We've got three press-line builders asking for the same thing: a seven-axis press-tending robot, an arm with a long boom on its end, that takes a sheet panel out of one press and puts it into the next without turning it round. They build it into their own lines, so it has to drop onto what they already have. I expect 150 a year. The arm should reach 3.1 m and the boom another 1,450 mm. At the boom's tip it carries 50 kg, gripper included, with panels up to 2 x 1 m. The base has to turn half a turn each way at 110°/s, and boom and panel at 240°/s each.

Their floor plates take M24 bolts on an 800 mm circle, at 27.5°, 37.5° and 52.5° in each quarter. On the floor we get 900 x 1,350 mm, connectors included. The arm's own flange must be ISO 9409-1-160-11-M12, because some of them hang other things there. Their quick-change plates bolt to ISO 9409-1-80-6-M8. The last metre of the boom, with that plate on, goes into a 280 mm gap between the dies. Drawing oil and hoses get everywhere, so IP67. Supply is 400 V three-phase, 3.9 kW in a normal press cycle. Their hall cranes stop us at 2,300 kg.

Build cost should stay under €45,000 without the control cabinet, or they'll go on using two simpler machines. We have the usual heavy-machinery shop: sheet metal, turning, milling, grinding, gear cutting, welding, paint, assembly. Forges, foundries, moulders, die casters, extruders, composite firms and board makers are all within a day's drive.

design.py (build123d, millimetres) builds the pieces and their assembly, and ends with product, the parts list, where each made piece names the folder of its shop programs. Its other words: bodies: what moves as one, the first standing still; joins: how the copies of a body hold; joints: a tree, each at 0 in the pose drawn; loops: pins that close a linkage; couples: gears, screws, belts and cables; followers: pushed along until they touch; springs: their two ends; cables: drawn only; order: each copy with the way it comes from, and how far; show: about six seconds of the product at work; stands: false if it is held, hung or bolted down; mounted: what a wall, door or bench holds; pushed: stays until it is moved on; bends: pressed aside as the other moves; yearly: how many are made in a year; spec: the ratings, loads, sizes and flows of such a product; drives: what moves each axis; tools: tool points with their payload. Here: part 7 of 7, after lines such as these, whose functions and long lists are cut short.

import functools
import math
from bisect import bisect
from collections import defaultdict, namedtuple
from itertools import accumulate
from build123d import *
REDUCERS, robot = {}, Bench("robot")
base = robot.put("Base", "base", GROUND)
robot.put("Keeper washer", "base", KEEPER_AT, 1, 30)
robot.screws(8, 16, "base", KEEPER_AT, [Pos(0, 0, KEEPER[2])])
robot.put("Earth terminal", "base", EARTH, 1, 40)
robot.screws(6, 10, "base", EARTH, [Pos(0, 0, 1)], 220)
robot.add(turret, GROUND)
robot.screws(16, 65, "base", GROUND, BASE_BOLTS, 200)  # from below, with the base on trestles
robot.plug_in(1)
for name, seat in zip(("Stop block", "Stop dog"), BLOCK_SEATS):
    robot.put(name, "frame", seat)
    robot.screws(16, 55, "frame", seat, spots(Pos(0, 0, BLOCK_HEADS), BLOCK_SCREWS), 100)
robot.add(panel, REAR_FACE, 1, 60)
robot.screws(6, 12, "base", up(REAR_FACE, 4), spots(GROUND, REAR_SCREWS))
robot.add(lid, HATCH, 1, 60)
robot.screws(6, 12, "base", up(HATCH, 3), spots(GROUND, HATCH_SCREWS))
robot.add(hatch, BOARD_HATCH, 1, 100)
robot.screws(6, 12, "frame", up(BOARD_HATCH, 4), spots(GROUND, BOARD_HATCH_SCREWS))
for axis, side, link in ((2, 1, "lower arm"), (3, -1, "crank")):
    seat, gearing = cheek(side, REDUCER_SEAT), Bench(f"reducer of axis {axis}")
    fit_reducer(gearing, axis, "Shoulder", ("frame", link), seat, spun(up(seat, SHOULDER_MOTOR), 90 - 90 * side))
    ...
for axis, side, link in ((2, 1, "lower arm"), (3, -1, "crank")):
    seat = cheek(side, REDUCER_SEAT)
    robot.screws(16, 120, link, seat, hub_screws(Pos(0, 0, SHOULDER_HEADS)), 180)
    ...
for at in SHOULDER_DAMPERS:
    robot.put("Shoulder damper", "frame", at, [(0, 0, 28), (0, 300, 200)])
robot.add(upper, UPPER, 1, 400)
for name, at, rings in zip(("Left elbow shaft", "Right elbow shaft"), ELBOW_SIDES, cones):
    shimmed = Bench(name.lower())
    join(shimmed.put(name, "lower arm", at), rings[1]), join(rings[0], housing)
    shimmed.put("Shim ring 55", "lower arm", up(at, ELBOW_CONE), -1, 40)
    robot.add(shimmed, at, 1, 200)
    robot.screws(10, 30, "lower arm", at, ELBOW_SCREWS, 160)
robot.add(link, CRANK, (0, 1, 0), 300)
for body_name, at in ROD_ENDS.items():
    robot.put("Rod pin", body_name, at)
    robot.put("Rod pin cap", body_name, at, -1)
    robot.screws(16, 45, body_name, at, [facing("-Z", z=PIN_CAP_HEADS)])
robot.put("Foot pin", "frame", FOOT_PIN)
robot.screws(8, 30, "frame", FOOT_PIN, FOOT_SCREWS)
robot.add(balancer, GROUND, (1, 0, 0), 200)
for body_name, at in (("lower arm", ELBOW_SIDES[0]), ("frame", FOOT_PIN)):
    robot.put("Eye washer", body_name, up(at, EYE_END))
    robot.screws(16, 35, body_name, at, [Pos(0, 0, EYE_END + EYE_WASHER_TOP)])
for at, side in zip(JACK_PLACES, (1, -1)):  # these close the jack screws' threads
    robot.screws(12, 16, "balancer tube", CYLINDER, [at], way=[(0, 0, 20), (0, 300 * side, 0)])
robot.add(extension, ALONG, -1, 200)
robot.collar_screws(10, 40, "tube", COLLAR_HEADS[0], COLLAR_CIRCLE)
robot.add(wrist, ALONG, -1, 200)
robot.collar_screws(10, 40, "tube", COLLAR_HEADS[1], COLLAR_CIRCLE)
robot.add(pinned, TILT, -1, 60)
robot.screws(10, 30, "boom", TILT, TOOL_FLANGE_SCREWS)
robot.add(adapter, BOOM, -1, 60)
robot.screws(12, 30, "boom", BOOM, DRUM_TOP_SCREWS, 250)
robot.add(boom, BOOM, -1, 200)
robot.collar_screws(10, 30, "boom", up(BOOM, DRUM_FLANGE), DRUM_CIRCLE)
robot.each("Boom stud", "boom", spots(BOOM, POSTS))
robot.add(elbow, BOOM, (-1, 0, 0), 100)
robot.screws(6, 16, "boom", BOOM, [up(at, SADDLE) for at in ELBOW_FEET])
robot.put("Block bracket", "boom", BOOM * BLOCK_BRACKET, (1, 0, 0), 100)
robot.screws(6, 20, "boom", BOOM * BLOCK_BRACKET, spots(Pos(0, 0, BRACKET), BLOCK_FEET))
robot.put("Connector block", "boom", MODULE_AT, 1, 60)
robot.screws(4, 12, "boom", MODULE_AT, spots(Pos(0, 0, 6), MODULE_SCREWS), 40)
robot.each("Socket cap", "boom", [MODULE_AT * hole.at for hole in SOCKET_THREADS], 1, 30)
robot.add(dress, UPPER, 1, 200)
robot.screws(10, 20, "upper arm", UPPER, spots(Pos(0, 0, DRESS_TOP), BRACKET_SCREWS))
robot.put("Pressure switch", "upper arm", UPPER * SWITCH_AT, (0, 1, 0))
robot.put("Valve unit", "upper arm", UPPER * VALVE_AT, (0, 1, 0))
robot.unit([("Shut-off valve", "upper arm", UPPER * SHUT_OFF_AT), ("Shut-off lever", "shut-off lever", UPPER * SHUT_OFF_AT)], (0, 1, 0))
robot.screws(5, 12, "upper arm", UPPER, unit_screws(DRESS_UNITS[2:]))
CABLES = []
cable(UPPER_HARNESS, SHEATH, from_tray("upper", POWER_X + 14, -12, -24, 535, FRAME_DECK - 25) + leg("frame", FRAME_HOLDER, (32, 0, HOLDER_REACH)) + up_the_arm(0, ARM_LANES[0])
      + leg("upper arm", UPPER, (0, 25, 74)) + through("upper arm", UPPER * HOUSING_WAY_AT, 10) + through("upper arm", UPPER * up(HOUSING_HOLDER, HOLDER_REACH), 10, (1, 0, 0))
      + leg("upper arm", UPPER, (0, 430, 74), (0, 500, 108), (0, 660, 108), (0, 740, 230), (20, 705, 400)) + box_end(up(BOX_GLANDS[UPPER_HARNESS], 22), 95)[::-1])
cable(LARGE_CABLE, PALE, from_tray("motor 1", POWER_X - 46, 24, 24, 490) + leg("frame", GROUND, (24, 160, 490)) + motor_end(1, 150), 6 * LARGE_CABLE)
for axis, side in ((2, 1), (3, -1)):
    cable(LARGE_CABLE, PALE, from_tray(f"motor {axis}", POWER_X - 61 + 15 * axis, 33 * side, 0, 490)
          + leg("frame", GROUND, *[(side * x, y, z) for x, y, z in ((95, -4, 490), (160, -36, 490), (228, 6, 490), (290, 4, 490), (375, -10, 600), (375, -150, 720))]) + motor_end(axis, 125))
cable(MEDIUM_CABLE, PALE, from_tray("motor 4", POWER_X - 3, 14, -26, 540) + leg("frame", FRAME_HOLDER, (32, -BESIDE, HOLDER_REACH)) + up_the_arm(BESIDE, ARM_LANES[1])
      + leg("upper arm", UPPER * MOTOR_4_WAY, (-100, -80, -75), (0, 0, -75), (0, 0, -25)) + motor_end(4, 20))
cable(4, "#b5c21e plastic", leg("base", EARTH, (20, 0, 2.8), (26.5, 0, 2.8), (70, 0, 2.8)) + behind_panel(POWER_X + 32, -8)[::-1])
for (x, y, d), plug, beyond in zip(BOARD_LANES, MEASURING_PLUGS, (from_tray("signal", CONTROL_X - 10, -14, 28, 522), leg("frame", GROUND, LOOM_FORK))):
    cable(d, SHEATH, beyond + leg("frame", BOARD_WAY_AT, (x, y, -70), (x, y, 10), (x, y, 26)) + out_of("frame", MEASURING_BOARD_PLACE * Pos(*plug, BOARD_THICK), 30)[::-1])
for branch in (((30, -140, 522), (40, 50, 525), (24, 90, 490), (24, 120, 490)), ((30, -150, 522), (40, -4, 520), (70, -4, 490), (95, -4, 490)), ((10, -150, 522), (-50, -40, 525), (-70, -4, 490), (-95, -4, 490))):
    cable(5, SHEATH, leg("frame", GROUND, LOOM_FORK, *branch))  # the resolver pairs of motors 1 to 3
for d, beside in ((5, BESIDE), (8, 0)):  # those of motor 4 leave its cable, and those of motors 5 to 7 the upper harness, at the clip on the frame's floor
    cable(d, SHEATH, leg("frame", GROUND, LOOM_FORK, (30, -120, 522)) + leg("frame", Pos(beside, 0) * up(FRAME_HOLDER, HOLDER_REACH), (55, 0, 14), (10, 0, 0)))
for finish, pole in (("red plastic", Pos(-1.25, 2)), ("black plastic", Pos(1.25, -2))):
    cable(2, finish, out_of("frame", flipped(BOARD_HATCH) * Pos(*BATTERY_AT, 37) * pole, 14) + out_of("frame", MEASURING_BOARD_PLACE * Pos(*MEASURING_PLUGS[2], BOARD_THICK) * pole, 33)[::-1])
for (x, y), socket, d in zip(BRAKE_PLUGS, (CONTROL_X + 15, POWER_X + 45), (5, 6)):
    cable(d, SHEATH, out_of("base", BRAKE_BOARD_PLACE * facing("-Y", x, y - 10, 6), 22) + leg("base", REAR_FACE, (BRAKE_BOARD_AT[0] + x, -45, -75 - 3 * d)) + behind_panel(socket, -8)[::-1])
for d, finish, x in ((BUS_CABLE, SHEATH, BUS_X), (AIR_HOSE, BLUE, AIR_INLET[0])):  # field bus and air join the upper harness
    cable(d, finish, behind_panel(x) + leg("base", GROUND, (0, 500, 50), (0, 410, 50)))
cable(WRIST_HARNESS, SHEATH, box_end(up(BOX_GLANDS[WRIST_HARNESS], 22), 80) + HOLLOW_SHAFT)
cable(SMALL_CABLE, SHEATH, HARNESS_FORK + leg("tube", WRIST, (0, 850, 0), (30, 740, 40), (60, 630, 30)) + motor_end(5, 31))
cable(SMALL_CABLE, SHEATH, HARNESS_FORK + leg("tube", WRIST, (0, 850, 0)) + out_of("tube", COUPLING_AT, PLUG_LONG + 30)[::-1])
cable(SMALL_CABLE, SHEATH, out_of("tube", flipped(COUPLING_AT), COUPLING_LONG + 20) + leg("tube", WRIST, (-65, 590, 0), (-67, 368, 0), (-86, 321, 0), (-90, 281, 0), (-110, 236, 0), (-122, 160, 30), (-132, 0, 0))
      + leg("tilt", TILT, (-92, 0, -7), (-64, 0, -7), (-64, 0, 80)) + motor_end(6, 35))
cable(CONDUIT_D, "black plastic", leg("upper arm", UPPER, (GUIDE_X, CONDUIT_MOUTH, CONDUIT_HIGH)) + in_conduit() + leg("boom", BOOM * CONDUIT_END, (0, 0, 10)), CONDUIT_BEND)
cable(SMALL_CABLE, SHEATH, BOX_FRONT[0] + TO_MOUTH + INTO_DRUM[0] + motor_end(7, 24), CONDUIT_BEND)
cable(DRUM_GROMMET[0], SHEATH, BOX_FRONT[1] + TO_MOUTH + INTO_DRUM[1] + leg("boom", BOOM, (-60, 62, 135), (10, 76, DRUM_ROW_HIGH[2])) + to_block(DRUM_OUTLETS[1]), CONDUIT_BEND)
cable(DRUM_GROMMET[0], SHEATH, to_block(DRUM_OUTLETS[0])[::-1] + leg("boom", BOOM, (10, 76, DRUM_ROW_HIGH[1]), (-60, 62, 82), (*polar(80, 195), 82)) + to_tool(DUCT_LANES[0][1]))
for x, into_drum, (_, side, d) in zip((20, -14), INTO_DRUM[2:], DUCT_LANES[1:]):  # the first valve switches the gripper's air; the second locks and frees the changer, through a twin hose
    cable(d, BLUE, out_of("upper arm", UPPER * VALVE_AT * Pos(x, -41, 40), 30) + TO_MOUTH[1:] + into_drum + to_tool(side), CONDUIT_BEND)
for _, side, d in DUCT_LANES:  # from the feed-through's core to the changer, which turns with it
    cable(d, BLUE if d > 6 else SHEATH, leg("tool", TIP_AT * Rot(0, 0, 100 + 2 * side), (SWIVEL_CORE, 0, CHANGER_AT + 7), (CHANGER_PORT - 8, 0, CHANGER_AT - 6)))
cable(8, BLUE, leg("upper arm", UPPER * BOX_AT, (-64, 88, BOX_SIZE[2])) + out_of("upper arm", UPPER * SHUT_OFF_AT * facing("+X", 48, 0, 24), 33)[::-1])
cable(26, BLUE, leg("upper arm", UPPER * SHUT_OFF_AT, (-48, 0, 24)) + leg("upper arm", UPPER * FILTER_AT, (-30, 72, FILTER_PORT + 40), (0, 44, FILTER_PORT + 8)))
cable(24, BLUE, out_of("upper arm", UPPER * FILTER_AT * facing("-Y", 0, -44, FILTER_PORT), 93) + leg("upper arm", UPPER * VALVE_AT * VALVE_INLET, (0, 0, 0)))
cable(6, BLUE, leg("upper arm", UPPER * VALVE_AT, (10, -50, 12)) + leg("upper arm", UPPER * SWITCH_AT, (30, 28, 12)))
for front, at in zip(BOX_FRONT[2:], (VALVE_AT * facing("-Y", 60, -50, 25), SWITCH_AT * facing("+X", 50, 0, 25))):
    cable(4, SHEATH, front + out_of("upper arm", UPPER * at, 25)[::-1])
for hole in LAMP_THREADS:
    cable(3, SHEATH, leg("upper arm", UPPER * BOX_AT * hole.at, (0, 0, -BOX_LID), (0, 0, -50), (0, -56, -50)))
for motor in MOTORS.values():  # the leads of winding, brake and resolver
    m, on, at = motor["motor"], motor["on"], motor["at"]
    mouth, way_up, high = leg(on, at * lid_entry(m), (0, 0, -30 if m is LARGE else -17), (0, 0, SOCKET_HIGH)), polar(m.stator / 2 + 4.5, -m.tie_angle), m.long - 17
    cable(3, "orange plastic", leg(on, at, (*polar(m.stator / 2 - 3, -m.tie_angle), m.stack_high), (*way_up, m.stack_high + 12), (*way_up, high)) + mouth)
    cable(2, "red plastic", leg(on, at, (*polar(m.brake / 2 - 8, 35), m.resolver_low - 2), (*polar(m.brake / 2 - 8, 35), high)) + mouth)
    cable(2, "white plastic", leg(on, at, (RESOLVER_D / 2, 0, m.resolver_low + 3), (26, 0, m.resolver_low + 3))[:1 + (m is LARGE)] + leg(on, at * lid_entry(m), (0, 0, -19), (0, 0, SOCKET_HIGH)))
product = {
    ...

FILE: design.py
    # Supplies, from the controller's cabinet, which is left out. Its stop circuit has two channels: they drop the drives' contactors and the brakes' release line.
    # - Seven servo drives, 400 V three-phase: 55 A peak and 25 A lasting for motors 1 to 3, 23 A peak for motor 4, 14 A for motors 5 to 7; through the power connector (40 A lasting a pin).
    # - Protective earth: from the power connector to a stud of its own in the base, and with each motor's cable to the link that carries the motor.
    # - 24 V, 6 A for the brakes: through the first signal connector to the brake release board, whose seven outputs join the motors' cables. Contacts open the release line, and a 33 V clamp lets each brake close in 0.06 s.
    #   By hand, a brake takes two buttons, its own and the enable. An analogue input watches the rail between their transistors: the controller starts only at half the supply, which either stuck button or shorted transistor upsets.
    # - 24 V, 0.3 A and the serial link for the measurement board: through the first signal connector and the signal cable. Without them the whole board runs on its battery, and goes on counting turns.
    # - 24 V, 2 A and the field bus for valves, pressure switch, connector block and tool changer: through the second signal connector and the upper harness.
    # Motors 1 to 4 have a cable each. The upper harness feeds the junction box; from there the wrist harness feeds motors 5 and 6, and the conduit motor 7 and the tool.
    # Every motor's cable carries its three phases, earth, brake, thermistor and resolver pairs, and ends in a keyed plug; the resolver loom's five branches take these pairs from the four cables and the upper harness to the measurement board's seven inputs.
    "cables": CABLES,
    "order": robot.steps,
    "show": [
        {"move": {"axis 2": -14, "axis 3": -22, "axis 5": 22}, "seconds": 1},
        {"move": {"axis 1": -30, "axis 6": -150, "axis 7": 180}, "seconds": 2},
        {"move": {"axis 2": 6, "axis 3": -6, "axis 4": 10, "axis 5": 6}, "seconds": 1},
        {"move": {"axis 2": -14, "axis 3": -22, "axis 4": 0, "axis 5": 22}, "seconds": 0.8},
        {"move": {"axis 1": 0, "axis 6": 0, "axis 7": 0}, "seconds": 1.6},
        {"move": {"axis 2": 0, "axis 3": 0, "axis 5": 0}, "seconds": 0.8},
    ],
    "stands": False,  # it is bolted down, and works behind a fence
    "mounted": [base],
    "spec": {"grams": 2010000, "volts": 400, "watts": 3900, "ip": 67, "mates": [["Tool flange-1", "PCD 160"], [base, "PCD 800"]]},
}
